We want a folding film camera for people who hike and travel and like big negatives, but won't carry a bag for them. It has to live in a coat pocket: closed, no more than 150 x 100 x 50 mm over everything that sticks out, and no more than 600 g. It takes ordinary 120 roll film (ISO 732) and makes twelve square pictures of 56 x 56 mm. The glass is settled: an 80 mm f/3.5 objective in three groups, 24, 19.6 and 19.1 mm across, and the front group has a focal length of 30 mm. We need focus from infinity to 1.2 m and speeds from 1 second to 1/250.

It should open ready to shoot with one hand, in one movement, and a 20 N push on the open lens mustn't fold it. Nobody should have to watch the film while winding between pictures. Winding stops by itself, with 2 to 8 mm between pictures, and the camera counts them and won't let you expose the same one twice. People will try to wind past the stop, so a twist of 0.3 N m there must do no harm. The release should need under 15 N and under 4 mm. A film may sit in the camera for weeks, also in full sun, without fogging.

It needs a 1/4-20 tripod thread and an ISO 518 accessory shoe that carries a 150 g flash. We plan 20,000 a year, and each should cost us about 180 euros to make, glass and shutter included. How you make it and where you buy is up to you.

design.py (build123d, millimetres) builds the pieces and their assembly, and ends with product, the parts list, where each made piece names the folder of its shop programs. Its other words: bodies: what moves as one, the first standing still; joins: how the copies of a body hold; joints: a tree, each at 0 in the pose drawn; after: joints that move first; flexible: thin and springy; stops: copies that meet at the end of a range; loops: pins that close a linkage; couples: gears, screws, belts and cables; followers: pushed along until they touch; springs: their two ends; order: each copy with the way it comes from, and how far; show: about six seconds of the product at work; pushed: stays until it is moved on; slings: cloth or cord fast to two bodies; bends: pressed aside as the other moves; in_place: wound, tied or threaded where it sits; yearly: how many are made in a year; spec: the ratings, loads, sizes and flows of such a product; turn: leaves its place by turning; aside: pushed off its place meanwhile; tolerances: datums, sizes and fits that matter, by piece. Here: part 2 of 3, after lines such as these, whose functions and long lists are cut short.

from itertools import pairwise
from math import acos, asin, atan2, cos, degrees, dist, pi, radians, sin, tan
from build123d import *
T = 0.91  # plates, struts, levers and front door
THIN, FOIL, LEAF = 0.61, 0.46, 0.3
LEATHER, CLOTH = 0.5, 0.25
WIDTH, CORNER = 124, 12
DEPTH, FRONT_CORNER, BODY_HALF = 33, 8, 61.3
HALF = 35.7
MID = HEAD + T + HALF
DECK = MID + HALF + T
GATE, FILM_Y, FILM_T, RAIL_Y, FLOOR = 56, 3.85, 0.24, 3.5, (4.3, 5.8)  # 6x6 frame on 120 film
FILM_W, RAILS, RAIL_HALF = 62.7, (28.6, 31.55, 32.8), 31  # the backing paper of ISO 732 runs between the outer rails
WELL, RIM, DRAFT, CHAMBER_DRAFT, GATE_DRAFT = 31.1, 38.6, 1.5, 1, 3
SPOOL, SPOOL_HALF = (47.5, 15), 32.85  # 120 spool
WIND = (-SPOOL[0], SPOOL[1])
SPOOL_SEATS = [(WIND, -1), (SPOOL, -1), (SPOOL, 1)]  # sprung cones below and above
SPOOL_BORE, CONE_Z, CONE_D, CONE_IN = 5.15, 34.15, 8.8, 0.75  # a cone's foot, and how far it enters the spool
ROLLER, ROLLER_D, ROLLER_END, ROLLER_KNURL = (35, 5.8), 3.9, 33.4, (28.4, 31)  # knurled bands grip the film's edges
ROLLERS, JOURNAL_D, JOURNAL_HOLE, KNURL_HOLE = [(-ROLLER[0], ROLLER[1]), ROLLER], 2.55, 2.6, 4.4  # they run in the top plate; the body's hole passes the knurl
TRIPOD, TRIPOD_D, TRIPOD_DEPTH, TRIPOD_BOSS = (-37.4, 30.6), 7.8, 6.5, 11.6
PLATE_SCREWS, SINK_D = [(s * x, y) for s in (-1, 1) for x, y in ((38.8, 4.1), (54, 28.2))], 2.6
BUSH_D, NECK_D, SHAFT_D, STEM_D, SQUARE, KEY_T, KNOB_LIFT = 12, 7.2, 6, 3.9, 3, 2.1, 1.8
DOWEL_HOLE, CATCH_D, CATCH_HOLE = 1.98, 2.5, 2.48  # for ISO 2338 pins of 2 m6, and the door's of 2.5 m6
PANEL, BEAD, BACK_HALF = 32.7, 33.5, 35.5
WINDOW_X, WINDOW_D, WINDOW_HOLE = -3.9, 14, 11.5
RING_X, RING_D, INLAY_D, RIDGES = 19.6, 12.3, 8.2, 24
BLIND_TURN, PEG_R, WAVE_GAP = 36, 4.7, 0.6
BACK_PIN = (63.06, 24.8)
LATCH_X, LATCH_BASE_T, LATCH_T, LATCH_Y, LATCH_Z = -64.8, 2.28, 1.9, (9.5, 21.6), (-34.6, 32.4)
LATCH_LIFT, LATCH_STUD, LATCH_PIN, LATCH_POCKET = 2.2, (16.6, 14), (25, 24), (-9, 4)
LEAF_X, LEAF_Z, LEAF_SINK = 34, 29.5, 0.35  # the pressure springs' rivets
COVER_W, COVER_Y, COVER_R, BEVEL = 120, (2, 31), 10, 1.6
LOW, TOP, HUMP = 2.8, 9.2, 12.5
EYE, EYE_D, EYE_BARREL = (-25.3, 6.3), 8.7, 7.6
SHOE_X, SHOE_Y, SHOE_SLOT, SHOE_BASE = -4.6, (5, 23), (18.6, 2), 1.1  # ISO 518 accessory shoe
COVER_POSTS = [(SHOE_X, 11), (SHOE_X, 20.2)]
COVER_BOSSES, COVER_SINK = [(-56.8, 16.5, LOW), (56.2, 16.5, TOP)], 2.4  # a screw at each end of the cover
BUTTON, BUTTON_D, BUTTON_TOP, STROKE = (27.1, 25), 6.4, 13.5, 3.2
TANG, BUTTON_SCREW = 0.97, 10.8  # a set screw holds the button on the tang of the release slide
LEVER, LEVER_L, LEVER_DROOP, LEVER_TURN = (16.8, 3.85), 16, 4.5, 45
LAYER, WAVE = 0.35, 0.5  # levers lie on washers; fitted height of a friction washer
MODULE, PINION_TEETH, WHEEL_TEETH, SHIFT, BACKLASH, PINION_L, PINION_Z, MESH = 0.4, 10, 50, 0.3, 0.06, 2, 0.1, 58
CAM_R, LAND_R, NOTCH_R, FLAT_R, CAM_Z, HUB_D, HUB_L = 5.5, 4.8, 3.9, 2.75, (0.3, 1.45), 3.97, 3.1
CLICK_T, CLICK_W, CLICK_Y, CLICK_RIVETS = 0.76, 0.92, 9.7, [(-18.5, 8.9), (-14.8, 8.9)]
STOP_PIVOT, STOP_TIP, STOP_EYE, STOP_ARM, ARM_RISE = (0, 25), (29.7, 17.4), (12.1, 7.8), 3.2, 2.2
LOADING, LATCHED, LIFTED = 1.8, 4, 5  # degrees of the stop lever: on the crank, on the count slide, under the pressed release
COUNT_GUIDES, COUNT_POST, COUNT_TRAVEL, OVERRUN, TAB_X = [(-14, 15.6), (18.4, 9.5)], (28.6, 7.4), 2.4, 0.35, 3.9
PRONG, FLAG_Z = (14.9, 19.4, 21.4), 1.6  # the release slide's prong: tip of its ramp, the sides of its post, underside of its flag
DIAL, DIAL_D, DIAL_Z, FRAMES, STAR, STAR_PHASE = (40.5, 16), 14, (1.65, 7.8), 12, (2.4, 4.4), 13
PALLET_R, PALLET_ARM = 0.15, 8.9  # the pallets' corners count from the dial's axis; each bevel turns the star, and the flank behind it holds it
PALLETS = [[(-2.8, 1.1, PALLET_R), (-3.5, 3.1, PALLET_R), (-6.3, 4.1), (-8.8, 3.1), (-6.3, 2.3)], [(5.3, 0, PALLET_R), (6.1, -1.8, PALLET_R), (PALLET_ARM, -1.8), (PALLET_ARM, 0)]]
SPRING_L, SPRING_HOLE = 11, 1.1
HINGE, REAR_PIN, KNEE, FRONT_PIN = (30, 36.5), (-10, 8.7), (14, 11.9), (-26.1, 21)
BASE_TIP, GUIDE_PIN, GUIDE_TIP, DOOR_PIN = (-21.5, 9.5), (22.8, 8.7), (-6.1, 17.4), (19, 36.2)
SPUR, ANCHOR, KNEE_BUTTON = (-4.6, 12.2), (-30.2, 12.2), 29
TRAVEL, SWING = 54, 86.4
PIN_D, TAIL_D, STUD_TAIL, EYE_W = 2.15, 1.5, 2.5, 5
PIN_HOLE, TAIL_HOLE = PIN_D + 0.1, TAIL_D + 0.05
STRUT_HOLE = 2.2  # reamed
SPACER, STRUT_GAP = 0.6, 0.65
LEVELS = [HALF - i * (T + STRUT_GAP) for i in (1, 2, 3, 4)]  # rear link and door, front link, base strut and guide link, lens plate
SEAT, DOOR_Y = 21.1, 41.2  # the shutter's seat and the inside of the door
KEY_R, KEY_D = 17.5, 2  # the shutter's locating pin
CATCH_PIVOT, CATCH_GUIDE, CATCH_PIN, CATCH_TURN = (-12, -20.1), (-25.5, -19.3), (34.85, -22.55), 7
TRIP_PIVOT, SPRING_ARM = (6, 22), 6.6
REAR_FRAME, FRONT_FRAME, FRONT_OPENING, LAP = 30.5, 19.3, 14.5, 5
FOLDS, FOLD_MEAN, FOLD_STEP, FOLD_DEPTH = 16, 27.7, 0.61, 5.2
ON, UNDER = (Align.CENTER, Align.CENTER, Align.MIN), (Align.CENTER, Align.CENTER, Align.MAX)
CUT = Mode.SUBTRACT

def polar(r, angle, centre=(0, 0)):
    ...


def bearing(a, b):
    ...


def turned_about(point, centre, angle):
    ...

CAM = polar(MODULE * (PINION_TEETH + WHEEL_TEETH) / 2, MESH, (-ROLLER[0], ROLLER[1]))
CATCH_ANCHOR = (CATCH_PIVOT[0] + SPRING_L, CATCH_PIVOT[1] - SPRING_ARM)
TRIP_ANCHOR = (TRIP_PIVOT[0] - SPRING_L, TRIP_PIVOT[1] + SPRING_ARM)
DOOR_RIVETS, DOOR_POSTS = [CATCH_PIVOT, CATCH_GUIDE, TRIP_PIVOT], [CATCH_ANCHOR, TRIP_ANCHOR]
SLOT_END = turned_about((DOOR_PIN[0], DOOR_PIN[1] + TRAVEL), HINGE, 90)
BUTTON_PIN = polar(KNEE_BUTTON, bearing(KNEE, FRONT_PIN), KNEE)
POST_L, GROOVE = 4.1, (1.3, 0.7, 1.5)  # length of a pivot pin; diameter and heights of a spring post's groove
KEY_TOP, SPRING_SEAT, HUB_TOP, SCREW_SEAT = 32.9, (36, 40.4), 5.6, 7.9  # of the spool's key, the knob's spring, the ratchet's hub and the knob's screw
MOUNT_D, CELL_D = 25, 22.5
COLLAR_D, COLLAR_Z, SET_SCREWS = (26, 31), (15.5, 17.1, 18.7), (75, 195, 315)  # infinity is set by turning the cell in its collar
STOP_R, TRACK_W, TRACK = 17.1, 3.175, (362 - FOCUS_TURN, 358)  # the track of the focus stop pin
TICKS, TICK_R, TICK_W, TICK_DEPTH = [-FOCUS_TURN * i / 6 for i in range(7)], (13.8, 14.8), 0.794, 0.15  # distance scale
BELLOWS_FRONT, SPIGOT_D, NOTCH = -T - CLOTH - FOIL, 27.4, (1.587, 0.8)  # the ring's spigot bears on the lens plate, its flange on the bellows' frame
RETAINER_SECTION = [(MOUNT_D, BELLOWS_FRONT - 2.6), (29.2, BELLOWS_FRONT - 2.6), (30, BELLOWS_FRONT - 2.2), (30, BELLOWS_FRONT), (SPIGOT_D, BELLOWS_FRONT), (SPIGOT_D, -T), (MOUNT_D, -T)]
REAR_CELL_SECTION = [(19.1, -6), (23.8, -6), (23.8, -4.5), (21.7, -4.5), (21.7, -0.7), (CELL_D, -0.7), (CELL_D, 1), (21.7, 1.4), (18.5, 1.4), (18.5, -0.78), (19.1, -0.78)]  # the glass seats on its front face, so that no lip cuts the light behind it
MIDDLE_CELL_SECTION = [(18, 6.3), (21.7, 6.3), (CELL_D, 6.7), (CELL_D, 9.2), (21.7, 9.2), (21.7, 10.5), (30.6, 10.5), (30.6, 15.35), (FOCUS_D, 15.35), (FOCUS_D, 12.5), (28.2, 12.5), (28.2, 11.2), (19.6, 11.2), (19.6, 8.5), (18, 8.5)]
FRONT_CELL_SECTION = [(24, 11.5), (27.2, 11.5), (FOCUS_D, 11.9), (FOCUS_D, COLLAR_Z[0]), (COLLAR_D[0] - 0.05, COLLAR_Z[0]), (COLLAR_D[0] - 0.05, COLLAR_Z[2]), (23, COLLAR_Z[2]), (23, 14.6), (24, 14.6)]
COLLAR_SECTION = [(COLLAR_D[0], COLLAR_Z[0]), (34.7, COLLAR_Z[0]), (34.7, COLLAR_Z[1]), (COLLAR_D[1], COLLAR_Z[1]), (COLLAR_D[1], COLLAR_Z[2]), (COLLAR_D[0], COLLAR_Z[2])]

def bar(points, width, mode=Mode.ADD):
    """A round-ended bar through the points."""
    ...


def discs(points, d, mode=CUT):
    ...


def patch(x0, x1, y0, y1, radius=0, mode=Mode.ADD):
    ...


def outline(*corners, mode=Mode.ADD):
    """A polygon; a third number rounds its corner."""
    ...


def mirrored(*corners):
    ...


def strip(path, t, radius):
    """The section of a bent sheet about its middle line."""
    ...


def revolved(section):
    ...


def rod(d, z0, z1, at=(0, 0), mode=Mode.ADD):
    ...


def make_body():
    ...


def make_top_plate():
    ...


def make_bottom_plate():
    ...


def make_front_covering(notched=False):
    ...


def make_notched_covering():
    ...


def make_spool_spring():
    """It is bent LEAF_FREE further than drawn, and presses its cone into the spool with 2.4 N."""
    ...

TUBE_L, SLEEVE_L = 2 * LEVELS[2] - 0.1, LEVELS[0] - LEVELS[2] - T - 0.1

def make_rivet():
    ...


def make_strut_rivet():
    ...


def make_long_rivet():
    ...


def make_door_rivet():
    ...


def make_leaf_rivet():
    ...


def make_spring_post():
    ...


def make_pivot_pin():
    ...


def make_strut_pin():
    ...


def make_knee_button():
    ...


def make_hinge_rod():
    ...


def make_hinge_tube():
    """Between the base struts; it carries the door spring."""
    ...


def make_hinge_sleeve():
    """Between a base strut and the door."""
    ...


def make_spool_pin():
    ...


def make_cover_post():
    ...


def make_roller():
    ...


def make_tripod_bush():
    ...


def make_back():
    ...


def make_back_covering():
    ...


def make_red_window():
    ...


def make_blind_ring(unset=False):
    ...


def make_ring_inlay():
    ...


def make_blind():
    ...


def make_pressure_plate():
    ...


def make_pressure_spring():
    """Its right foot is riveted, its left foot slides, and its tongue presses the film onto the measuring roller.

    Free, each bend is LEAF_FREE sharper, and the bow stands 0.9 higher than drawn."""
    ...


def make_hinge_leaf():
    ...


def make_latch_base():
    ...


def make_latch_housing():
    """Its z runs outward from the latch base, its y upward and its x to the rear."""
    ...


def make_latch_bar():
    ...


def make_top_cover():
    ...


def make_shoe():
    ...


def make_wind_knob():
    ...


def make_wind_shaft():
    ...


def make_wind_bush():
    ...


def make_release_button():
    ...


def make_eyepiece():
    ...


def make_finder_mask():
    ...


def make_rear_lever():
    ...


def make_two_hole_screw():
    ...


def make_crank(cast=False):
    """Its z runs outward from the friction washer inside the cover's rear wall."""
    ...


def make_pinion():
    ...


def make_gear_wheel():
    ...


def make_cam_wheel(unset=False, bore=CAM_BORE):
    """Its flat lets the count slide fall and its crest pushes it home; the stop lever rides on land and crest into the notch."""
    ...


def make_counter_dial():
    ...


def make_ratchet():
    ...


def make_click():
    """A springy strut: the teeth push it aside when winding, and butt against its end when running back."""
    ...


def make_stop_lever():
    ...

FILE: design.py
def make_count_slide():
    """Its tab does by hand what the cam does: worked in turn with the release, it sets the dial."""
    (_, high), (_, low), nose = *COUNT_GUIDES, CAM[0] + CAM_R - OVERRUN
    (ledge_x, ledge_y), block = turned_about(STOP_TIP, STOP_PIVOT, -LATCHED), BUTTON[0] + LATCH_T / 2 + 0.85
    arm = DIAL[0] + PALLET_ARM
    with BuildPart() as slide:
        with BuildSketch():
            outline((nose, CAM[1] + 3), (nose, CAM[1] - 3), (nose + 2, CAM[1] - 3), (nose + 4, high), (nose + 2, CAM[1] + 3))
            bar([(nose + 2, high), (1, high), (7, low), (arm, low), (arm, DIAL[1] - 1.5)], 3)
            outline((31.7, low), (31.7, ledge_y), (ledge_x + 0.05, ledge_y), (STOP_TIP[0] + 0.3, STOP_TIP[1] + 0.3), (block, STOP_TIP[1] + 0.3), (block, PRONG[1] - 0.25), (34.2, PRONG[1] - 0.25), (34.2, low))  # latch and block
            with Locations(DIAL):  # the pallets push the dial a third of a tooth on the way out and two thirds on the way back
                for corners in PALLETS:
                    outline(*corners)
            patch(TAB_X - 1, TAB_X + 1, 6.4, 12.5)
            bar([COUNT_POST, (COUNT_POST[0], low)], 4)
            for width, mode in ((EYE_W, Mode.ADD), (PIN_HOLE, CUT)):
                for x, y in COUNT_GUIDES:
                    bar([(x - OVERRUN, y), (x + COUNT_TRAVEL - 0.05, y)], width, mode)
            discs([COUNT_POST], TAIL_HOLE)
        extrude(amount=T)
        with BuildSketch(Plane.YZ.offset(TAB_X)):  # the tab in the cover's slot
            strip([(6.4, T / 2), (5.7, T / 2), (3.45, T / 2 + 1.3), (COVER_Y[0] - 0.6, T / 2 + 1.3)], T, 1.4)
        extrude(amount=1, both=True)
    return slide.part


# ---- Folding front

def link(points, pins, tails):
    bar(points, EYE_W)
    discs(pins, STRUT_HOLE)
    if tails:
        discs(tails, TAIL_HOLE)

def make_base_strut():
    with BuildPart() as strut:
        with BuildSketch():
            bar([(-20.5, 37.2), (-20.5, DOOR_Y - 0.3 - EYE_W / 2)], EYE_W)  # the door shuts on this nose, not on the lens
            link([HINGE, (27, 33.2), (21.5, 31.2), (-9, 36.6), (-20.5, 37.2), (-25.5, 31), FRONT_PIN, BASE_TIP], [HINGE, BASE_TIP], [FRONT_PIN])
        extrude(amount=T)
    return strut.part


def make_rear_link():
    elbow = (-1, REAR_PIN[1] + 0.4)
    with BuildPart() as strut:
        with BuildSketch():
            bar([REAR_PIN, elbow], 4.3)
            bar([elbow, SPUR], 3.4)
            link([elbow, KNEE, GUIDE_PIN], [REAR_PIN, KNEE, GUIDE_PIN], [])
            discs([SPUR], SPRING_HOLE)
        extrude(amount=T)
    return strut.part


def make_front_link():
    along = bearing(KNEE, FRONT_PIN)
    stop = turned_about(GUIDE_PIN, KNEE, along - bearing(REAR_PIN, KNEE))  # the guide pin when the knee is straight
    with BuildPart() as strut:
        with BuildSketch():
            bar([polar(2.3, along + 90, stop), polar(dist(KNEE, stop) - 1, along, KNEE)], 2 * 2.3 - PIN_D)
            link([KNEE, FRONT_PIN], [FRONT_PIN], [KNEE, BUTTON_PIN])
        extrude(amount=T)
    return strut.part


def make_guide_link():
    with BuildPart() as strut:
        with BuildSketch():
            link([GUIDE_PIN, GUIDE_TIP], [GUIDE_TIP], [GUIDE_PIN])
        extrude(amount=T)
    return strut.part


def make_lens_plate():
    y, z, bend = SEAT - T / 2, LEVELS[3] + T / 2, SEAT - 2 * T
    with BuildPart() as plate:
        with BuildSketch(Plane.YZ):
            strip([(bend - 0.5, z), (y, z), (y, -z), (bend - 0.5, -z)], T, T)
        extrude(amount=18.8, both=True)
        with BuildSketch(Plane.XZ):
            outline((-20, -HALF), (12, -HALF), (12, -27), (14.6, -9), (18.8, -6.5), (18.8, 6.5), (14.6, 9), (12, 27), (12, HALF), (-20, HALF))
        extrude(amount=-SEAT, mode=Mode.INTERSECT)
        with BuildSketch(Plane.XY.offset(z), Plane.XY.offset(-z)):  # the cheeks, whose arms hang in the door's guides
            outline((-24, 7, 2.4), (-24, 12), (-18.8, 17), (-18.8, bend), (12, bend), (12, bend - 1), (13.2, bend - 1), (13.2, bend), (DOOR_PIN[0] - 2.1, 38.7, 2.4), (DOOR_PIN[0] + 2.5, 38.7, 2.4), (DOOR_PIN[0] + 2.5, 10.5, 4), (-15, 10.5), (-19, 7, 2))
            discs([BASE_TIP, GUIDE_TIP, DOOR_PIN], TAIL_HOLE)
        extrude(amount=T / 2, both=True)
        with BuildSketch(Plane.XZ.offset(-y)):
            Circle(MOUNT_D / 2 + 0.05)
            discs([(0, KEY_R)], KEY_D + 0.05, Mode.ADD)
        extrude(amount=T, both=True, mode=CUT)
    return plate.part


THUMB = (-22, -17.5, -24.6)


def make_front_door():
    y, z, bend = DOOR_Y + T / 2, LEVELS[0] + T / 2, DOOR_Y - T
    with BuildPart() as door:
        with BuildSketch():
            strip([(-32.75, RIM), (-32.75, y), (0, y)], T, T)
        extrude(amount=LEVELS[0] - T, both=True)
        with BuildSketch():
            strip([(0, y), (29.6, y), (33, 39)], T, T)  # this lip shields the door spring
        extrude(amount=LEVELS[0] - 2 * T, both=True)
        with BuildSketch(Plane.YZ.offset(-31)):
            strip([(39, z), (y, z), (y, -z), (39, -z)], T, T)
        extrude(amount=55.4)
        with BuildSketch(Plane.XY.offset(z), Plane.XY.offset(-z)):  # the guides
            outline((-31, bend), (24.4, bend), (24.4, 39), (HINGE[0], 39), (HINGE[0], 34), (DOOR_PIN[0], 33.2), (-27.6, SLOT_END[1] - 4, 2.5), (-28, 33), (-31, 36))
            discs([HINGE], EYE_W, Mode.ADD)
            discs([HINGE], PIN_HOLE)
            along = bearing(DOOR_PIN, SLOT_END)
            bar([polar(-0.6, along, DOOR_PIN), polar(1.1, along, SLOT_END)], PIN_HOLE, CUT)
        extrude(amount=T / 2, both=True)
        with BuildSketch(Plane.XZ.offset(-y)):
            discs(DOOR_RIVETS + DOOR_POSTS, TAIL_HOLE, Mode.ADD)
            patch(THUMB[0] - 0.9, THUMB[1] + 0.4, THUMB[2] - 0.8, THUMB[2] + 2.2)
        extrude(amount=T, both=True, mode=CUT)
    return door.part


def make_door_covering():
    with BuildPart() as covering:
        with BuildSketch(Plane.XZ):
            patch(-31, 24.4, -PANEL, PANEL, 1.5)
            discs(DOOR_RIVETS + DOOR_POSTS, 3)
            patch(THUMB[0] - 1.1, THUMB[1] + 0.8, THUMB[2] - 1, THUMB[2] + 2.2, 0.8, CUT)
        extrude(amount=-LEATHER)
    return covering.part


LEVER_Y = DOOR_Y - LAYER - T / 2


def make_door_catch():
    (x, z), throat, seat, high = CATCH_PIVOT, CATCH_PIN[0] - CATCH_D / 2 - 0.3, CATCH_PIN[1] + CATCH_D / 2 + 0.05, 3.6
    with BuildPart() as catch:
        with BuildSketch(Plane.XY.offset(seat)):
            strip([(-30.2, 37), (-30.2, LEVER_Y), (-27.5, LEVER_Y)], T, T)
        extrude(amount=high)
        with BuildSketch(Plane.YZ.offset(-30.2)):  # hook with its ramp
            outline(*[(throat + a, seat + b) for a, b in ((3.8, 0), (0, 0), (0, -1.65), (-0.65, -1.65), (-2.85, 0.55), (-2.85, high), (3.8, high))])
        extrude(amount=T / 2, both=True)
        with BuildSketch(Plane.XZ.offset(-LEVER_Y)):
            patch(-27.5, x, z - 2.45, seat + high)
            guide = [CATCH_GUIDE, turned_about(CATCH_GUIDE, CATCH_PIVOT, CATCH_TURN)]  # a rivet's head takes the pull on the hook
            bar(guide, EYE_W)
            bar(guide, PIN_HOLE, CUT)
            bar([CATCH_PIVOT, (x, z - SPRING_ARM)], 3.2)
            discs([CATCH_PIVOT], EYE_W, Mode.ADD)
            discs([CATCH_PIVOT], PIN_HOLE)
            discs([(x, z - SPRING_ARM)], SPRING_HOLE)
        extrude(amount=T / 2, both=True)
        with BuildSketch(Plane.YZ.offset(THUMB[0])):
            strip([(LEVER_Y, z), (LEVER_Y, THUMB[2]), (DOOR_Y + 2.4, THUMB[2])], T, T)
        extrude(amount=THUMB[1] - THUMB[0])
    return catch.part


FINGER, FOOT_Z = (-22.4, -17.9, 18.1), 25  # a broad tab trips the shutter before the film stop is freed

def make_release_lever():
    x, z = TRIP_PIVOT
    with BuildPart() as lever:
        with BuildSketch(Plane.YZ.offset(FINGER[0])):
            strip([(30, FINGER[2] - T / 2), (LEVER_Y, FINGER[2] - T / 2), (LEVER_Y, z - 2.5)], T, T)
        extrude(amount=FINGER[1] - FINGER[0])
        with BuildSketch(Plane.XY.offset(FOOT_Z)):
            strip([(16, LEVER_Y), (19.6, LEVER_Y), (30.9, 32.8)], T, T)
        extrude(amount=-3)
        with BuildSketch(Plane.XZ.offset(-LEVER_Y)):
            outline((FINGER[0], z + 1, 1), (FINGER[0], z - 2.5), (x, z - 2.5), (16, FOOT_Z - 3), (16, FOOT_Z), (x, z + 2.5))
            bar([TRIP_PIVOT, (x, z + SPRING_ARM)], 3.2)
            discs([TRIP_PIVOT], PIN_HOLE)
            discs([(x, z + SPRING_ARM)], SPRING_HOLE)
        extrude(amount=T / 2, both=True)
    return lever.part


def make_release_slide():
    y, deck, (tip, near, far) = BUTTON[1], HALF + T, PRONG
    ramp = STOP_TIP[1] - tip  # at 45 degrees; the stroke takes the stop lever to its tip, also with the lever's tail pressed onto the top plate
    with BuildPart() as slide:
        with BuildSketch(Plane.YZ):
            stem = [(2.7, HALF), (1.5, HALF), (1.5, deck + 8.4), (TANG, deck + 8.4), (TANG, deck + 11.8)]  # shoulders on the top plate, and a tang for the button
            outline((y - 2.7, FOOT_Z, 1), (37.5, FOOT_Z), (37.5, FOOT_Z + 2.8, 1), (y + 2.7, FOOT_Z + 3.6, 1), *[(y + a, b) for a, b in mirrored(*stem)])
            patch(y, 32.8, LEVELS[2] + T + 0.3, LEVELS[0] - 0.3)  # folded, the base strut lies under this step and blocks the release
            flag = [(near, FLAG_Z), (STOP_TIP[1], FLAG_Z), (tip, FLAG_Z + ramp), (tip, 5.4), (far, 5.4)]  # the ramp lifts the stop lever, the flat is blocked by the count slide
            outline((y, HALF), (y, HALF - 5.5), (near, HALF - 2.5), *[(a, deck + b) for a, b in flag], (far, HALF))
        extrude(amount=LATCH_T / 2, both=True)
    return slide.part


BELLOWS_Y = (FLOOR[1] + CLOTH, SEAT - T - CLOTH)


def bellows_form(out):
    """The solid under a face of the bellows that lies so far outside its lining."""
    rear, front = BELLOWS_Y
    pitch = (front - rear - 2 * FOIL - 2 * CLOTH) / (FOLDS + 1)
    with BuildPart() as form:
        for plane, ridges, mode in ((Plane.XY, 1, Mode.ADD), (Plane.ZY, 0, Mode.INTERSECT)):
            side = [(REAR_FRAME + out, rear - out), (REAR_FRAME + out, rear + FOIL + out)]
            for i in range(1, FOLDS + 1):
                ridge = i % 2 == ridges
                r, land = FOLD_MEAN - i * FOLD_STEP + FOLD_DEPTH * (ridge - 0.5), 0.03 + (out if ridge else 2.4 * CLOTH - out)
                side += [(r + out, rear + FOIL + CLOTH + i * pitch + s * land) for s in (-1, 1) if not (ridge and i == 1 and s < 0)]
            with BuildSketch(plane):
                outline(*mirrored(*side, *[(FRONT_FRAME + out, front - FOIL - out)] * (not ridge), (FRONT_FRAME + out, front + out)))
            extrude(amount=HALF, both=True, mode=mode)
    return form.part


def bellows_necks(inset):
    """The openings at both ends."""
    with BuildPart() as necks:
        for y, way, half in zip(BELLOWS_Y, (1, -1), (GATE / 2 + 0.2, FRONT_OPENING)):
            with BuildSketch(Plane.XZ.offset(-y)):
                Rectangle(2 * (half - inset), 2 * (half - inset))
            extrude(amount=2 * way)
    return necks.part


def bellows_half(keep):
    """Its ends are turned in round the two frames."""
    with BuildPart() as half:
        add(bellows_form(CLOTH))
        add([bellows_form(0), bellows_necks(0)], mode=CUT)
        split(bisect_by=Plane.XY, keep=keep)
    return half.part


def make_lower_bellows():
    return bellows_half(Keep.BOTTOM)

def make_upper_bellows():
    """It laps the lower half along the middle of each side, where the folds are straight."""
    with BuildPart() as half:
        add(bellows_form(2 * CLOTH))
        add(bellows_form(CLOTH), mode=CUT)
        with BuildSketch(Plane.YZ):
            patch(*BELLOWS_Y, -LAP, 0.4)
        extrude(amount=HALF, both=True, mode=Mode.INTERSECT)
        add(bellows_half(Keep.TOP))
    return half.part


def make_rear_frame():
    with BuildPart() as frame:
        with BuildSketch():
            RectangleRounded(2 * REAR_FRAME, 2 * REAR_FRAME, 0.5)
            RectangleRounded(GATE + 0.4, GATE + 0.4, 0.8, mode=CUT)
        extrude(amount=FOIL)
    return frame.part


def make_front_frame():
    with BuildPart() as frame:
        with BuildSketch():
            RectangleRounded(2 * FRONT_FRAME, 2 * FRONT_FRAME, 0.5)
            Circle(SPIGOT_D / 2 + 0.05, mode=CUT)
        extrude(amount=FOIL)
    return frame.part


def make_retaining_ring():
    with BuildPart() as ring:
        add(revolved(RETAINER_SECTION))
        with Locations((0, 0, RETAINER_SECTION[0][1])):
            Box(40, NOTCH[0], 2 * NOTCH[1], mode=CUT)
    return ring.part


def make_rear_cell():
    return revolved(REAR_CELL_SECTION)


def make_middle_cell():
    return revolved(MIDDLE_CELL_SECTION)


def make_front_cell():
    return revolved(FRONT_CELL_SECTION)


def make_focus_collar():
    with BuildPart() as collar:
        add(revolved(COLLAR_SECTION))
        with BuildSketch(Plane.XY.offset(COLLAR_Z[0])):
            SlotArc(Edge.make_circle(STOP_R, start_angle=TRACK[0], end_angle=TRACK[1]), TRACK_W)
        extrude(amount=3, mode=CUT)
        with BuildSketch(Plane.XY.offset(COLLAR_Z[2])):
            for angle in TICKS:
                bar([polar(r, angle) for r in TICK_R], TICK_W)
        extrude(amount=-TICK_DEPTH, mode=CUT)
        with Locations((0, 0, COLLAR_Z[1])), PolarLocations(COLLAR_D[1] / 2, len(SET_SCREWS), SET_SCREWS[0]):
            Cylinder(0.8, 7, rotation=(0, 90, 0), mode=CUT)
    return collar.part


# ---- Springs and bought parts

def tube(outer, wire, length):
    return revolved([(outer - 2 * wire, 0), (outer, 0), (outer, length), (outer - 2 * wire, length)])


# Coil springs: outside diameter, wire, fitted length
HOOK = polar(GROOVE[0] / 2, bearing(ANCHOR, SPUR), ANCHOR)  # where a strut spring leaves its post
COUNT_HOOK = polar(GROOVE[0] / 2, bearing(COUNT_POST, STOP_EYE), COUNT_POST)
STRUT_SPRING, LEVER_SPRING, COUNT_SPRING = (2.8, 0.4, round(dist(HOOK, SPUR), 1)), (2, 0.3, SPRING_L), (2, 0.25, round(dist(COUNT_HOOK, STOP_EYE), 1))
RELEASE_SPRING, LATCH_SPRING, KNOB_SPRING = (4.8, 0.4, 8.4), (1.9, 0.35, LATCH_POCKET[1] - LATCH_POCKET[0]), (5.7, 0.4, 4.4)

# Door spring: wound 200 degrees when open and 290 when shut, it turns the door with 145 to 210 N mm
WIRE, COIL_R, COILS, COIL_PITCH, COIL_Z, WOUND = 1.2, 2.3, 35, 1.25, -29.5, 290
WALL_LEG, DOOR_LEG = (9, 2.4), 14  # straight lengths
LEG_IN, LEG_KINK, LEG_OUT = 64, 26.5, 172.5  # headings of the wire into and out of the coil, and its kink by the wall
COIL_L = COIL_PITCH * (COILS + (LEG_OUT - LEG_IN) / 360)
COIL_IN, COIL_OUT = polar(COIL_R, LEG_IN - 90, HINGE), polar(COIL_R, LEG_OUT - 90, HINGE)
KINK = polar(-WALL_LEG[1], LEG_IN, COIL_IN)
WALL_TIP, DOOR_TIP = (*polar(-WALL_LEG[0], LEG_IN + LEG_KINK, KINK), COIL_Z), (*polar(DOOR_LEG, LEG_OUT, COIL_OUT), COIL_Z + COIL_L)


def make_door_spring():
    with BuildPart() as spring:
        with Locations((*HINGE, COIL_Z - WIRE / 2)):
            add(tube(2 * COIL_R + WIRE, WIRE, COIL_L + WIRE))
        with BuildLine() as wall_leg:
            FilletPolyline(WALL_TIP, (*KINK, COIL_Z), (*COIL_IN, COIL_Z), radius=COIL_R)
        with BuildLine() as door_leg:
            Line(DOOR_TIP, (*COIL_OUT, DOOR_TIP[2]))
        for leg in (wall_leg.wire(), door_leg.wire()):
            with BuildSketch(Plane(leg @ 0, z_dir=leg % 0)):
                Circle(WIRE / 2 - 0.01)
            sweep(path=leg)
    return spring.part


def make_strut_spring():
    return tube(*STRUT_SPRING)


def make_lever_spring():
    return tube(*LEVER_SPRING)


def make_count_spring():
    return tube(*COUNT_SPRING)


def make_release_spring():
    return tube(*RELEASE_SPRING)


def make_latch_spring():
    return tube(*LATCH_SPRING)


def make_knob_spring():
    return tube(*KNOB_SPRING)


def make_screw(d, length, head=None):
    """Cross-recessed: a pan head of that height, or countersunk."""
    top = [(d, 0), (2 * d, 0), (2 * d, 0.44 * head), (1.2 * d, head), (0, head)] if head else [(d, -0.5), (2.4, -0.1), (2.4, 0), (0, 0)]
    with BuildPart() as screw:
        add(revolved([(0, -length), (0.76 * d, -length), (d, 0.12 * d - length), *top]))
        with Locations((0, 0, head or 0)), PolarLocations(0, 2, angular_range=180):
            Box(d, 0.2 * d, 0.6 * d, mode=CUT)
    return screw.part


def make_set_screw(length):
    with BuildPart() as screw:
        add(revolved([(0, -length), (1.2, -length), (1.6, 0.2 - length), (1.6, 0), (0, 0)]))
        with BuildSketch():
            RegularPolygon(0.35, 6, major_radius=False)
        extrude(amount=-1, mode=CUT)
    return screw.part


def make_solid_rivet(grip):
    return revolved([(0, -grip - 0.96), (1.8, -grip - 0.7), (2.8, -grip), (1.6, -grip), (1.6, 0), (2.8, 0), (1.8, 0.7), (0, 0.96)])


def make_dowel(d, length):
    return revolved([(0, 0), (0.8 * d, 0), (d, 0.1 * d), (d, length - 0.1 * d), (0.8 * d, length), (0, length)])


def make_glass(d, thickness, lower, upper):
    """A lens with that edge thickness, whose faces bulge by lower and upper."""
    with BuildPart() as glass:
        with BuildSketch(Plane.XZ):
            with BuildLine():
                TangentArc((0, -lower), (d / 2, 0), tangent=(1, 0))
                TangentArc((0, thickness + upper), (d / 2, thickness), tangent=(1, 0))
                Line((0, -lower), (0, thickness + upper))
                Line((d / 2, 0), (d / 2, thickness))
            make_face()
        revolve(axis=Axis.Z)
    return glass.part


def make_finder_glass():
    """Focal length -14; with the eye lens of 42 it shows the 38 degrees of the frame."""
    with BuildPart() as glass:
        Box(9.4, 8.8, 3, align=ON)
        with Locations((0, 0, 8.3)):
            Sphere(7.5, rotation=(90, 0, 0), mode=CUT)
    return glass.part


TRIGGER = (14.5, 13)  # pivot of the shutter's release, as (x, z)


def make_trigger():
    """Its y runs downward."""
    with BuildPart() as trigger:
        with BuildSketch(Plane.XY.offset(11)):
            bar([(TRIGGER[0], -TRIGGER[1]), (20, -FINGER[2] - 1.3), (24.7, -FINGER[2] - 1.3)], 2)
            discs([(TRIGGER[0], -TRIGGER[1])], 1.1)
        extrude(amount=1)
    return trigger.part


def make_shutter():
    with BuildPart() as shutter:
        add(revolved([(0, 3.6), (17.4, 3.6), (17.4, 1.5), (CELL_D, 1.5), (CELL_D, -4.5), (MOUNT_D, -4.5), (MOUNT_D, 0), (41, 0), (44, 1.5), (44, 12.6), (45, 12.6), (45, 14), (43, 14.5), (31.6, 14.5), (31.6, 10.5), (CELL_D, 10.5), (CELL_D, 6), (17.4, 6), (17.4, 4), (0, 4)]))
        with BuildSketch(Plane.XY.offset(10.9)):
            discs([(TRIGGER[0], -TRIGGER[1])], 7.2, Mode.ADD)
            discs([(TRIGGER[0], -TRIGGER[1])], 1)
        extrude(amount=1.2, mode=CUT)
        rod(DOWEL_HOLE, 10.9, 15, (STOP_R, 0), CUT)
        rod(KEY_D, -0.8, 0, (0, -KEY_R))
        for angle, z in ((255, 8), (90, 2)):  # cocking and aperture levers
            with Locations((0, 0, z)), PolarLocations(23.5, 1, angle):
                Box(5, 3, 1.5)
    return shutter.part


def make_spool():
    with BuildPart() as spool:
        add(revolved([(d, s * z) for s in (-1, 1) for d, z in [(SPOOL_BORE, SPOOL_HALF), (25, SPOOL_HALF), (25, 31.5), (12, 31.5)][::-s]]))
        with Locations((0, 0, SPOOL_HALF), (0, 0, -SPOOL_HALF)):
            Box(10.4, KEY_T + 0.2, 8, mode=CUT)
    return spool.part


def make_film():  # film and backing paper as one strip, with one turn on each spool
    t, r, path = FILM_T, 6.13, []
    with BuildPart() as film:
        with BuildSketch():
            for s in (-1, 1):
                lead = bearing(ROLLER, SPOOL) - degrees(asin((r - ROLLER_D / 2 - t / 2) / dist(ROLLER, SPOOL)))
                corner = (ROLLER[0] + (ROLLER_D + t) / 2 * tan(radians(lead / 2)), FILM_Y - t / 2)
                path += [(s * x, y) for x, y in (corner, polar(r, lead - 90, SPOOL))[::s]]
                discs([(s * SPOOL[0], SPOOL[1])], 2 * r + t + 0.02, Mode.ADD)
            strip(path, t, ROLLER_D / 2)
            discs([WIND, SPOOL], 12.02)
        extrude(amount=FILM_W / 2, both=True)
    return film.part


def mid(x=0, y=0, z=0):
    return Pos(x, y, MID + z)


def deck(x=0, y=0, z=0):
    return Pos(x, y, DECK + z)


def strut(level, side):
    """Where a flat strut lies in the upper (1) or lower (-1) set."""
    return mid(z=side * (LEVELS[level] + T / 2) - T / 2)


def outward(at, z, side):
    """On a strut pin at height z, pointing away from the lens axis."""
    return mid(*at, side * z) * Rot(90 - 90 * side, 0, 0)


def between(a, b):
    return Location(Plane(a, z_dir=Vector(b) - Vector(a)))


SIDES = (1, -1)
REAR, FORWARD, LEFT, FLIP = Rot(90, 0, 0), Rot(-90, 0, 0), Location(Plane((0, 0, 0), (0, -1, 0), (-1, 0, 0))), Rot(180, 0, 0)
LENS, RING = mid(0, SEAT) * FORWARD, mid(RING_X, LEATHER) * REAR
STRUT_RIVETS = [(BASE_TIP, 3), (GUIDE_TIP, 3), (FRONT_PIN, 2), (KNEE, 1)]
STRUT_SPRINGS = [[(*HOOK, MID + s * 34.25), (*SPUR, MID + s * 33.95)] for s in SIDES]
COUNT_ENDS = [(*STOP_EYE, DECK + LAYER + ARM_RISE + T / 2), (*COUNT_HOOK, DECK + LAYER + T + 1.1)]
LEVER_SPRINGS = [[(x, DOOR_Y - 1.1, MID + z) for x in (anchor, pivot[0])] for (anchor, z), pivot in ((CATCH_ANCHOR, CATCH_PIVOT), (TRIP_ANCHOR, TRIP_PIVOT))]
LATCH_SEAT = LEATHER - WIDTH / 2 - LATCH_BASE_T

if __name__ == "__main__":
    rivet, long_rivet, pivot_pin, roller, spool = make_rivet(), make_long_rivet(), make_pivot_pin(), make_roller(), make_spool()
    base_strut, rear_link, front_link, guide_link = make_base_strut(), make_rear_link(), make_front_link(), make_guide_link()
    washer, spacer, plate_screw, flat_screw, set_screw = tube(5, 1.4, 0.3), tube(5, 1.4, SPACER), make_screw(1.6, 3), make_screw(1.6, 4.5), make_set_screw(2.5)
    door_rivet, leaf_rivet, click_rivet, spring_post = make_door_rivet(), make_leaf_rivet(), make_solid_rivet(T + CLICK_T), make_spring_post()
    strut_spring, lever_spring, cover_post, strut_rivet = make_strut_spring(), make_lever_spring(), make_cover_post(), make_strut_rivet()
    strut_pin, knee_button, hinge_sleeve, wave_washer = make_strut_pin(), make_knee_button(), make_hinge_sleeve(), tube(7, 1.4, WAVE)
    spool_spring, spool_pin, pressure_spring, latch_pin = make_spool_spring(), make_spool_pin(), make_pressure_spring(), make_dowel(2, 8)
    assembly = Compound(children=[
        mid() * make_body(),  # Body-1
        deck() * make_top_plate(),  # Top plate-1
        mid(z=-HALF) * make_bottom_plate(),  # Bottom plate-1
        mid(43.7, DEPTH) * make_front_covering(),  # Front covering-1
        mid(-43.7, DEPTH) * make_notched_covering(),  # Notched covering-1
        mid(*TRIPOD, -HALF) * make_tripod_bush(),  # Tripod bush-1
        *[mid(*at) * Rot(Y=90 + 90 * side) * spool_spring for at, side in SPOOL_SEATS],  # Spool spring
        *[outward(at, CONE_Z, side) * FLIP * spool_pin for at, side in SPOOL_SEATS],  # Spool pin
        *[mid(*at) * roller for at in ROLLERS],  # Roller
        *[mid(*at) * spool for at in (WIND, SPOOL)],  # Spool
        mid() * make_film(),  # Film-1
        *[outward(at, HALF + T, s) * plate_screw for s in SIDES for at in PLATE_SCREWS],  # Plate screw
        *[deck(x, y, top + 0.1) * plate_screw for x, y, top in COVER_BOSSES],  # Plate screw
        mid() * make_back(),  # Back-1
        mid() * make_back_covering(),  # Back covering-1
        mid(WINDOW_X, LEATHER) * REAR * make_red_window(),  # Red window-1
        RING * make_blind_ring(),  # Blind ring-1
        RING * Pos(Z=1.2) * make_ring_inlay(),  # Ring inlay-1
        RING * Pos(Z=-THIN - WAVE_GAP) * tube(7, 1.9, WAVE_GAP),  # Wave washer-1
        RING * Pos(Z=-THIN - WAVE_GAP) * make_blind(),  # Blind-1
        mid(0, RAIL_Y) * make_pressure_plate(),  # Pressure plate-1
        *[mid(z=s * LEAF_Z) * pressure_spring for s in SIDES],  # Pressure spring
        *[mid(LEAF_X, LEATHER + LEAF_SINK, s * LEAF_Z) * REAR * leaf_rivet for s in SIDES],  # Leaf rivet
        mid(*BACK_PIN) * make_hinge_leaf(),  # Hinge leaf-1
        mid() * make_latch_base(),  # Latch base-1
        mid() * make_latch_bar(),  # Latch bar-1

        mid(LATCH_SEAT) * LEFT * make_latch_housing(),  # Latch housing-1
        mid(LATCH_X, LATCH_STUD[0], LATCH_POCKET[0]) * make_latch_spring(),  # Latch spring-1
        *[mid(LATCH_SEAT - 2.9, LATCH_STUD[0], s * LATCH_STUD[1]) * LEFT * flat_screw for s in SIDES],  # Countersunk screw
        *[mid(-57.5, LATCH_PIN[0], s * LATCH_PIN[1]) * LEFT * latch_pin for s in SIDES],  # Latch pin
        deck() * make_top_cover(),  # Top cover-1
        *[deck(*at) * cover_post for at in COVER_POSTS],  # Cover post
        deck(SHOE_X, 0, TOP) * make_shoe(),  # Shoe-1
        deck(*COVER_POSTS[0], TOP + SHOE_BASE) * flat_screw,  # Countersunk screw-3
        deck(*COVER_POSTS[1], TOP + SHOE_BASE) * make_screw(1.6, 4, 1.3),  # Pan screw-1
        deck(EYE[0], COVER_Y[0], EYE[1]) * REAR * make_eyepiece(),  # Eyepiece-1
        deck(EYE[0], COVER_Y[0] + 1.2, EYE[1]) * REAR * make_finder_mask(),  # Finder mask-1
        deck(EYE[0], COVER_Y[0] + 1.2 + LEAF, EYE[1]) * FORWARD * make_glass(6.1, 1.4, 0.02, 0.2),  # Eye lens-1
        deck(EYE[0], COVER_Y[1] - FOIL, EYE[1]) * REAR * make_finder_glass(),  # Finder lens-1
        deck(*WIND) * make_wind_knob(),  # Wind knob-1
        deck(*WIND, SCREW_SEAT) * make_screw(2, 4, 1.6),  # Knob screw-1
        mid(*WIND) * make_wind_shaft(),  # Wind shaft-1
        mid(*WIND, SPRING_SEAT[0]) * make_knob_spring(),  # Knob spring-1
        mid(*WIND) * make_wind_bush(),  # Wind bush-1
        deck(*WIND) * make_ratchet(),  # Ratchet-1
        deck() * make_click(),  # Click-1
        *[deck(*at, CLICK_T) * click_rivet for at in CLICK_RIVETS],  # Click rivet
        deck(*ROLLERS[0], PINION_Z) * Rot(Z=MESH) * make_pinion(),  # Pinion-1
        deck(*CAM, CAM_Z[1]) * Rot(Z=MESH + 180 + 180 / WHEEL_TEETH) * make_gear_wheel(),  # Gear wheel-1
        deck(*CAM, CAM_Z[1] + THIN) * wave_washer,  # Clutch washer-1
        deck(*CAM) * make_cam_wheel(),  # Cam wheel-1
        deck(*DIAL) * make_counter_dial(),  # Counter dial-1

        deck(z=LAYER) * make_stop_lever(),  # Stop lever-1
        deck(z=LAYER) * make_count_slide(),  # Count slide-1
        between(*COUNT_ENDS) * make_count_spring(),  # Count spring-1
        deck(LEVER[0], COVER_Y[0] + FOIL + WAVE, LEVER[1]) * REAR * make_crank(),  # Crank-1
        deck(LEVER[0], COVER_Y[0] + FOIL + WAVE, LEVER[1]) * REAR * wave_washer,  # Lever washer-1
        deck(LEVER[0], COVER_Y[0] - 0.1, LEVER[1]) * REAR * Rot(Z=-LEVER_DROOP) * make_rear_lever(),  # Rear lever-1
        deck(LEVER[0], COVER_Y[0] - 1.4, LEVER[1]) * REAR * make_two_hole_screw(),  # Two-hole screw-1
        deck(*BUTTON) * make_release_button(),  # Release button-1
        deck(BUTTON[0], BUTTON[1] + TANG + 2, BUTTON_SCREW) * FORWARD * make_set_screw(2),  # Button screw-1
        deck(*BUTTON) * make_release_spring(),  # Release spring-1
        mid(BUTTON[0]) * make_release_slide(),  # Release slide-1
        mid() * make_front_door(),  # Front door-1
        mid(0, DOOR_Y + T) * make_door_covering(),  # Door covering-1
        mid() * make_door_catch(),  # Door catch-1
        mid(-29.6, *CATCH_PIN) * LEFT * make_dowel(CATCH_D, 4),  # Catch pin-1
        mid() * make_release_lever(),  # Release lever-1
        *[strut(0, s) * rear_link for s in SIDES],  # Rear link
        *[strut(1, s) * front_link for s in SIDES],  # Front link
        *[strut(2, s) * base_strut for s in SIDES],  # Base strut
        *[strut(2, s) * guide_link for s in SIDES],  # Guide link
        mid() * make_lens_plate(),  # Lens plate-1
        *[outward(at, LEVELS[level] + T, s) * strut_rivet for s in SIDES for at, level in STRUT_RIVETS],  # Strut rivet
        *[outward(at, LEVELS[level] + T, s) * spacer for s in SIDES for at, level in STRUT_RIVETS],  # Spacer
        *[outward(HINGE, HALF, s) * FLIP * spacer for s in SIDES],  # Spacer
        *[outward(BUTTON_PIN, LEVELS[1] + T, s) * knee_button for s in SIDES],  # Knee button
        *[deck(*at) * rivet for at in (STOP_PIVOT, *COUNT_GUIDES)],  # Rivet
        *[mid(x, DOOR_Y, z) * REAR * rivet for x, z in DOOR_RIVETS],  # Rivet
        *[deck(*at) * washer for at in (STOP_PIVOT, *COUNT_GUIDES)],  # Washer
        *[mid(x, DOOR_Y, z) * REAR * washer for x, z in (CATCH_PIVOT, TRIP_PIVOT)],  # Washer
        *[outward(GUIDE_PIN, LEVELS[2] + T, s) * long_rivet for s in SIDES],  # Long rivet
        *[deck(*at) * long_rivet for at in (CAM, DIAL)],  # Long rivet
        *[outward(BACK_PIN, HALF, s) * FLIP * pivot_pin for s in SIDES],  # Pivot pin
        *[outward(REAR_PIN, HALF, s) * FLIP * strut_pin for s in SIDES],  # Strut pin
        deck(*HINGE) * make_hinge_rod(),  # Hinge rod-1
        mid(*HINGE, -TUBE_L / 2) * make_hinge_tube(),  # Hinge tube-1
        *[outward(HINGE, LEVELS[2] + T + 0.05, s) * hinge_sleeve for s in SIDES],  # Hinge sleeve
        mid() * make_door_spring(),  # Door spring-1
        *[outward(DOOR_PIN, LEVELS[3] + T, s) * door_rivet for s in SIDES],  # Door rivet
        *[outward(ANCHOR, HALF, s) * FLIP * spring_post for s in SIDES],  # Spring post
        *[mid(x, DOOR_Y, z) * REAR * spring_post for x, z in DOOR_POSTS],  # Spring post
        deck(*COUNT_POST, LAYER + T) * spring_post,  # Spring post-5
        *[between(*ends) * strut_spring for ends in STRUT_SPRINGS],  # Strut spring
        *[between(*ends) * lever_spring for ends in LEVER_SPRINGS],  # Lever spring
        mid() * make_upper_bellows(),  # Upper bellows-1
        mid() * make_lower_bellows(),  # Lower bellows-1
        mid(0, BELLOWS_Y[0]) * FORWARD * make_rear_frame(),  # Rear frame-1
        mid(0, BELLOWS_Y[1]) * REAR * make_front_frame(),  # Front frame-1
        LENS * make_shutter(),  # Shutter-1
        LENS * make_trigger(),  # Shutter trigger-1
        LENS * make_retaining_ring(),  # Retaining ring-1
        LENS * make_rear_cell(),  # Rear cell-1
        LENS * make_middle_cell(),  # Middle cell-1
        LENS * make_front_cell(),  # Front cell-1
        LENS * make_focus_collar(),  # Focus collar-1
        *[LENS * Rot(Z=angle) * Pos(FRONT_CELL_SECTION[4][0] / 2 + 2.5, 0, COLLAR_Z[1]) * Rot(Y=90) * set_screw for angle in SET_SCREWS],  # Set screw
        LENS * Pos(STOP_R, 0, 10.9) * make_dowel(2, 8),  # Stop pin-1
        LENS * Pos(Z=-4.8) * make_glass(19.05, 4, 1.3, 0.2),  # Rear doublet-1
        LENS * Pos(Z=8.56) * make_glass(19.55, 2.6, -0.4, -1.3),  # Middle lens-1
        LENS * Pos(Z=13.2) * make_glass(23.95, 1, 0.1, 4.4),  # Front lens-1
    ])


def copies(name, *numbers):
    return [f"{name}-{n}" for n in numbers]


def ones(*names):
    return [f"{name}-1" for name in names]


def made(material, finish, *names, **more):
    return {name: {"folder": name.lower().replace(" ", "_").replace("-", "_"), "material": material, "finish": finish, **more} for name in names}


def thread(male, d, pitch, z0, z1):
    return {"male": male, "d": d, "pitch": pitch, "from": [0, 0, z0], "to": [0, 0, z1]}


def hinge(name, on, moves, at, axis=(0, 0, 1), **more):
    return {"name": name, "type": "hinge", "on": on, "moves": moves, "at": [*at, MID][:3], "axis": axis, **more}


def pin(a, b, at, **more):
    return {"between": [a, b], "at": [*at, MID], "axis": [0, 0, 1], **more}


def put(names, way, travel=20):
    return {"put": names, "from": way, "travel": travel}


def joined(how, host, *others):
    return [[other, host, how] for other in others]


UP, DOWN, AHEAD, BEHIND, TO_LEFT, TO_RIGHT = (0, 0, 1), (0, 0, -1), (0, 1, 0), (0, -1, 0), (-1, 0, 0), (1, 0, 0)
UNDER_LIP = (*polar(1, -35), 0)
SETS = (("upper", 1, UP, DOWN), ("lower", 2, DOWN, UP))
OPENED = {"door catch": CATCH_TURN, "unfold": SWING}
FREED = {**OPENED, "release": STROKE}  # an exposure frees the winding
BELLOWS = ones("Upper bellows", "Lower bellows")
SHUTTER = {"bought": "leaf shutter size 00, B and 1 to 1/300 s, with iris", "material": "aluminium", "finish": "chrome"}
GLASS = {"finish": "clear", "material": "glass"}


def strut_steps(n, outside, inside):
    """One strut set goes onto the lens plate."""
    base, guide, front, knee = [4 * n - 3 + i for i in range(4)]
    return [
        put(copies("Spacer", base, guide), outside), put([f"Base strut-{n}"], outside), put([f"Guide link-{n}"], outside), put(copies("Strut rivet", base, guide), outside),
        put([f"Spacer-{front}"], outside), put([f"Front link-{n}"], outside), put([f"Strut rivet-{front}", f"Knee button-{n}"], outside),
        put([f"Spacer-{knee}"], outside), put([f"Rear link-{n}"], outside), put([f"Strut rivet-{knee}", f"Long rivet-{n}"], outside),
    ]


product = {
    "name": "Folding 6x6 roll-film camera",
    "yearly": 20000,
    "pieces": {
        **made("aluminium A380", "black paint", "Body"),
        **made("steel DC01", "chrome", "Top plate", "Bottom plate", "Latch bar"),
        **made("steel DC01", "blackened steel", "Release slide", "Pressure plate", "Blind", "Finder mask", "Rear frame", "Front frame"),
        **made("structural steel S355", "chrome", "Door catch"),
        **made("structural steel S355", "blackened steel", "Release lever", "Lens plate"),
        **made("steel C45", "chrome", "Count slide"),
        **made("steel C45", "blackened steel", "Stop lever"),
        **made("sintered steel", "blackened steel", "Ratchet"),
        **made("stainless spring steel 301", "stainless steel", "Base strut", "Rear link", "Front link", "Guide link"),
        **made("steel DC01", "black paint", "Back", "Hinge leaf", "Latch base", "Front door"),
        **made("stainless spring steel 301", "stainless steel", "Spool spring", "Pressure spring", flexible=True),
        **made("spring steel", "blackened steel", "Click", flexible=True),
        **made("stainless steel 304", "stainless steel", "Lever spring", "Count spring", "Release spring", "Knob spring", "Hinge tube", "Hinge sleeve"),
        **made("spring steel", "blackened steel", "Strut spring", "Latch spring", "Door spring"),
        **made("brass C260", "chrome", "Top cover"),
        **made("brass C260", "brass", "Gear wheel"),
        **made("aluminium 6063-T6", "aluminium", "Shoe"),
        **made("cold-heading steel C10C", "nickel", "Rivet", "Strut rivet", "Long rivet", "Door rivet", "Leaf rivet", "Pivot pin", "Strut pin", "Knee button", "Hinge rod", "Spring post", "Spool pin", "Cover post", set=True),
        **made("stainless steel 303", "stainless steel", "Roller"),
        **made("free-cutting steel 11SMnPb30", "nickel", "Wind shaft"),
        **made("free-cutting steel 11SMnPb30", "chrome", "Two-hole screw"),
        **made("brass C360", "brass", "Pinion", "Wind bush", "Tripod bush"),
        **made("brass C360", "chrome", "Release button"),
        **made("aluminium 6061-T6", "aluminium", "Wind knob", "Focus collar"),
        **made("aluminium 6061-T6", "black anodised", "Eyepiece", "Retaining ring", "Rear cell", "Middle cell", "Front cell"),
        **made("zinc", "zinc", "Counter dial", "Crank"),
        **made("zinc", "zinc", "Cam wheel", set=True),
        **made("zinc", "chrome", "Rear lever"),
        **made("zinc", "chrome", "Blind ring", set=True),
        **made("zinc", "black paint", "Latch housing"),
        **made("acrylic", "#5c0810 plastic", "Red window"),
        **made("leather", "#1f2020 leather", "Back covering", "Front covering", "Notched covering", "Door covering", "Ring inlay"),
        **made("fabric", "black fabric", "Upper bellows", "Lower bellows"),  # light-tight laminate of cover, stiffener and black lining, drawn as one ply
        **{name: {"bought": f"JCIS 10-70 class 1 countersunk precision screw M1.6x{length}", "finish": "nickel", "material": "steel", "threads": [thread(True, 1.6, 0.35, -0.5, -length)]}
           for name, length in (("Plate screw", 3), ("Countersunk screw", 4.5))},
        "Set screw": {"bought": "ISO4026 M1.6x2.5"},
        "Button screw": {"bought": "ISO4026 M1.6x2"},
        "Click rivet": {"bought": "RIVET 1.6x1.67"},
        "Pan screw": {"bought": "ISO7045 M1.6x4"},
        "Knob screw": {"bought": "ISO7045 M2x4"},
        "Washer": {"bought": "ISO7089 M2"},
        "Spacer": {"bought": "spacer washer 2.2 x 5 x 0.6", "material": "brass", "finish": "nickel"},
        **{name: {"bought": f"single-wave spring washer {sizes}", "material": "spring steel", "finish": "blackened steel", "flexible": True} for name, sizes in (
            ("Wave washer", "3.2 x 7 x 0.15, 0.9 high when free, 9 N at 0.6"),
            ("Clutch washer", "4.2 x 7 x 0.12, 1 high when free, 10 N at 0.5"),
            ("Lever washer", "4.2 x 7 x 0.2, 0.9 high when free, 35 N at 0.5"))},
        "Latch pin": {"bought": "ISO2338 2x8"},
        "Stop pin": {"bought": "ISO2338 2x8"},
        "Catch pin": {"bought": "ISO2338 2.5x4"},
        "Shutter": {**SHUTTER, "grams": 45, "threads": [thread(True, MOUNT_D, 0.5, 0, -4.5), thread(False, CELL_D, 0.5, -4.5, 1.5), thread(False, CELL_D, 0.5, 6, 10.5)]},
        "Shutter trigger": {**SHUTTER, "grams": 0.2},
        "Front lens": {"bought": "coated front lens, 24 mm, of an 80 mm f/3.5 objective", **GLASS},
        "Middle lens": {"bought": "coated middle lens, 19.6 mm, of an 80 mm f/3.5 objective", **GLASS},
        "Rear doublet": {"bought": "cemented rear doublet, 19.1 mm, of an 80 mm f/3.5 objective", **GLASS},
        "Eye lens": {"bought": "convex eye lens, 6.1 mm", **GLASS},
        "Finder lens": {"bought": "concave finder lens, 9.4 x 8.8", **GLASS},
        "Spool": {"bought": "120 film spool", "material": "PS", "finish": "black plastic"},
        "Film": {"bought": "120 roll film with backing paper", "material": "acetate", "finish": "#a02a20 plastic", "flexible": True},
    },
    "bodies": {
        "frame": ["Body-1"],
        "back": ones("Back", "Back covering", "Red window", "Pressure plate", "Hinge leaf", "Latch base", "Latch housing", "Latch spring", "Wave washer") + copies("Pressure spring", 1, 2) + copies("Leaf rivet", 1, 2) + copies("Countersunk screw", 1, 2),
        "latch": ["Latch bar-1"],
        "blind": ones("Blind ring", "Ring inlay", "Blind"),
        "winder": ones("Ratchet", "Spool"),
        "knob": ones("Wind knob", "Knob screw", "Wind shaft"),
        "supply spool": ["Spool-2"],
        "measuring roller": ones("Roller", "Pinion"),
        "idle roller": ["Roller-2"],
        "wheel": ["Gear wheel-1"],
        "cam": ones("Cam wheel", "Clutch washer"),
        "dial": ["Counter dial-1"],
        "stop": ["Stop lever-1"],
        "count": ["Count slide-1", "Spring post-5"],
        "lever": ones("Rear lever", "Crank", "Two-hole screw"),
        "button": ones("Release button", "Button screw", "Release slide"),
        "door": ones("Front door", "Door covering") + copies("Rivet", 4, 5, 6) + copies("Spring post", 3, 4) + copies("Washer", 4, 5) + copies("Lever spring", 1, 2),
        "catch": ["Door catch-1"],
        "trip": ["Release lever-1"],
        "standard": ones("Lens plate", "Shutter", "Front frame", "Retaining ring", "Rear cell", "Middle cell", "Rear doublet", "Middle lens", "Stop pin") + copies("Strut rivet", 1, 2, 5, 6) + copies("Spacer", 1, 2, 5, 6) + copies("Door rivet", 1, 2),
        "trigger": ["Shutter trigger-1"],
        "front cell": ones("Front cell", "Front lens", "Focus collar") + copies("Set screw", 1, 2, 3),
        **{f"{side} rear link": [f"Rear link-{n}"] for side, n, *_ in SETS},
        **{f"{side} front link": [f"Front link-{n}", f"Strut rivet-{4 * n}", f"Spacer-{4 * n}", f"Knee button-{n}"] for side, n, *_ in SETS},
        **{f"{side} base strut": [f"Base strut-{n}", f"Strut rivet-{4 * n - 1}", f"Spacer-{4 * n - 1}"] for side, n, *_ in SETS},
        **{f"{side} guide link": [f"Guide link-{n}", f"Long rivet-{n}"] for side, n, *_ in SETS},
    },
    "joins": [
        *joined("press", "Body-1", *ones("Tripod bush", "Wind bush", "Catch pin"), *copies("Latch pin", 1, 2)),
        *joined("glue", "Body-1", *ones("Front covering", "Notched covering"), *BELLOWS),
        *[join for host in ones("Rear frame", "Front frame", "Lens plate") for join in joined("glue", host, *BELLOWS)], [*BELLOWS, "glue"],
        *joined("stake", "Top plate-1", *ones("Spring post", "Pivot pin", "Strut pin", "Hinge rod"), *copies("Rivet", 1, 2, 3), *copies("Long rivet", 3, 4), *copies("Cover post", 1, 2)),
        *joined("stake", "Bottom plate-1", "Spring post-2", "Pivot pin-2", "Strut pin-2", "Hinge rod-1"),
        ["Spring post-5", "Count slide-1", "stake"], ["Cam wheel-1", "Clutch washer-1", "stake"],
        *joined("weld", "Bottom plate-1", *copies("Spool spring", 1, 2)),  # spot welds, like those below
        ["Spool spring-3", "Top plate-1", "weld"],
        *[[f"Spool pin-{n}", f"Spool spring-{n}", "stake"] for n in (1, 2, 3)],
        *joined("weld", "Back-1", *ones("Hinge leaf", "Latch base")),  # the thick latch base is projection welded; its dimples are left out
        *joined("stake", "Back-1", *copies("Leaf rivet", 1, 2)),
        *[[f"Leaf rivet-{n}", f"Pressure spring-{n}", "stake"] for n in (1, 2)],
        *joined("weld", "Pressure plate-1", *copies("Pressure spring", 1, 2)),
        *joined("glue", "Back-1", *ones("Back covering", "Red window")),
        ["Blind ring-1", "Blind-1", "stake"], ["Ring inlay-1", "Blind ring-1", "glue"],
        *joined("glue", "Top cover-1", *ones("Eyepiece", "Finder lens")),
        *joined("glue", "Eyepiece-1", *ones("Finder mask", "Eye lens")),
        ["Pinion-1", "Roller-1", "press"], ["Stop pin-1", "Shutter-1", "press"],
        ["Knob screw-1", "Wind shaft-1", "glue"], ["Two-hole screw-1", "Crank-1", "glue"],  # thread lock
        ["Door covering-1", "Front door-1", "glue"],
        *joined("stake", "Front door-1", *copies("Rivet", 4, 5, 6), *copies("Spring post", 3, 4)),
        *joined("stake", "Lens plate-1", *copies("Strut rivet", 1, 2, 5, 6), *copies("Door rivet", 1, 2)),
        *[[f"{a}-{k}", f"{b}-{n}", "stake"] for n in (1, 2) for a, k, b in (("Strut rivet", 4 * n - 1, "Base strut"), ("Strut rivet", 4 * n, "Front link"), ("Knee button", n, "Front link"), ("Long rivet", n, "Guide link"))],
        ["Front lens-1", "Front cell-1", "glue"], ["Middle lens-1", "Middle cell-1", "glue"], ["Rear doublet-1", "Rear cell-1", "glue"],
    ],
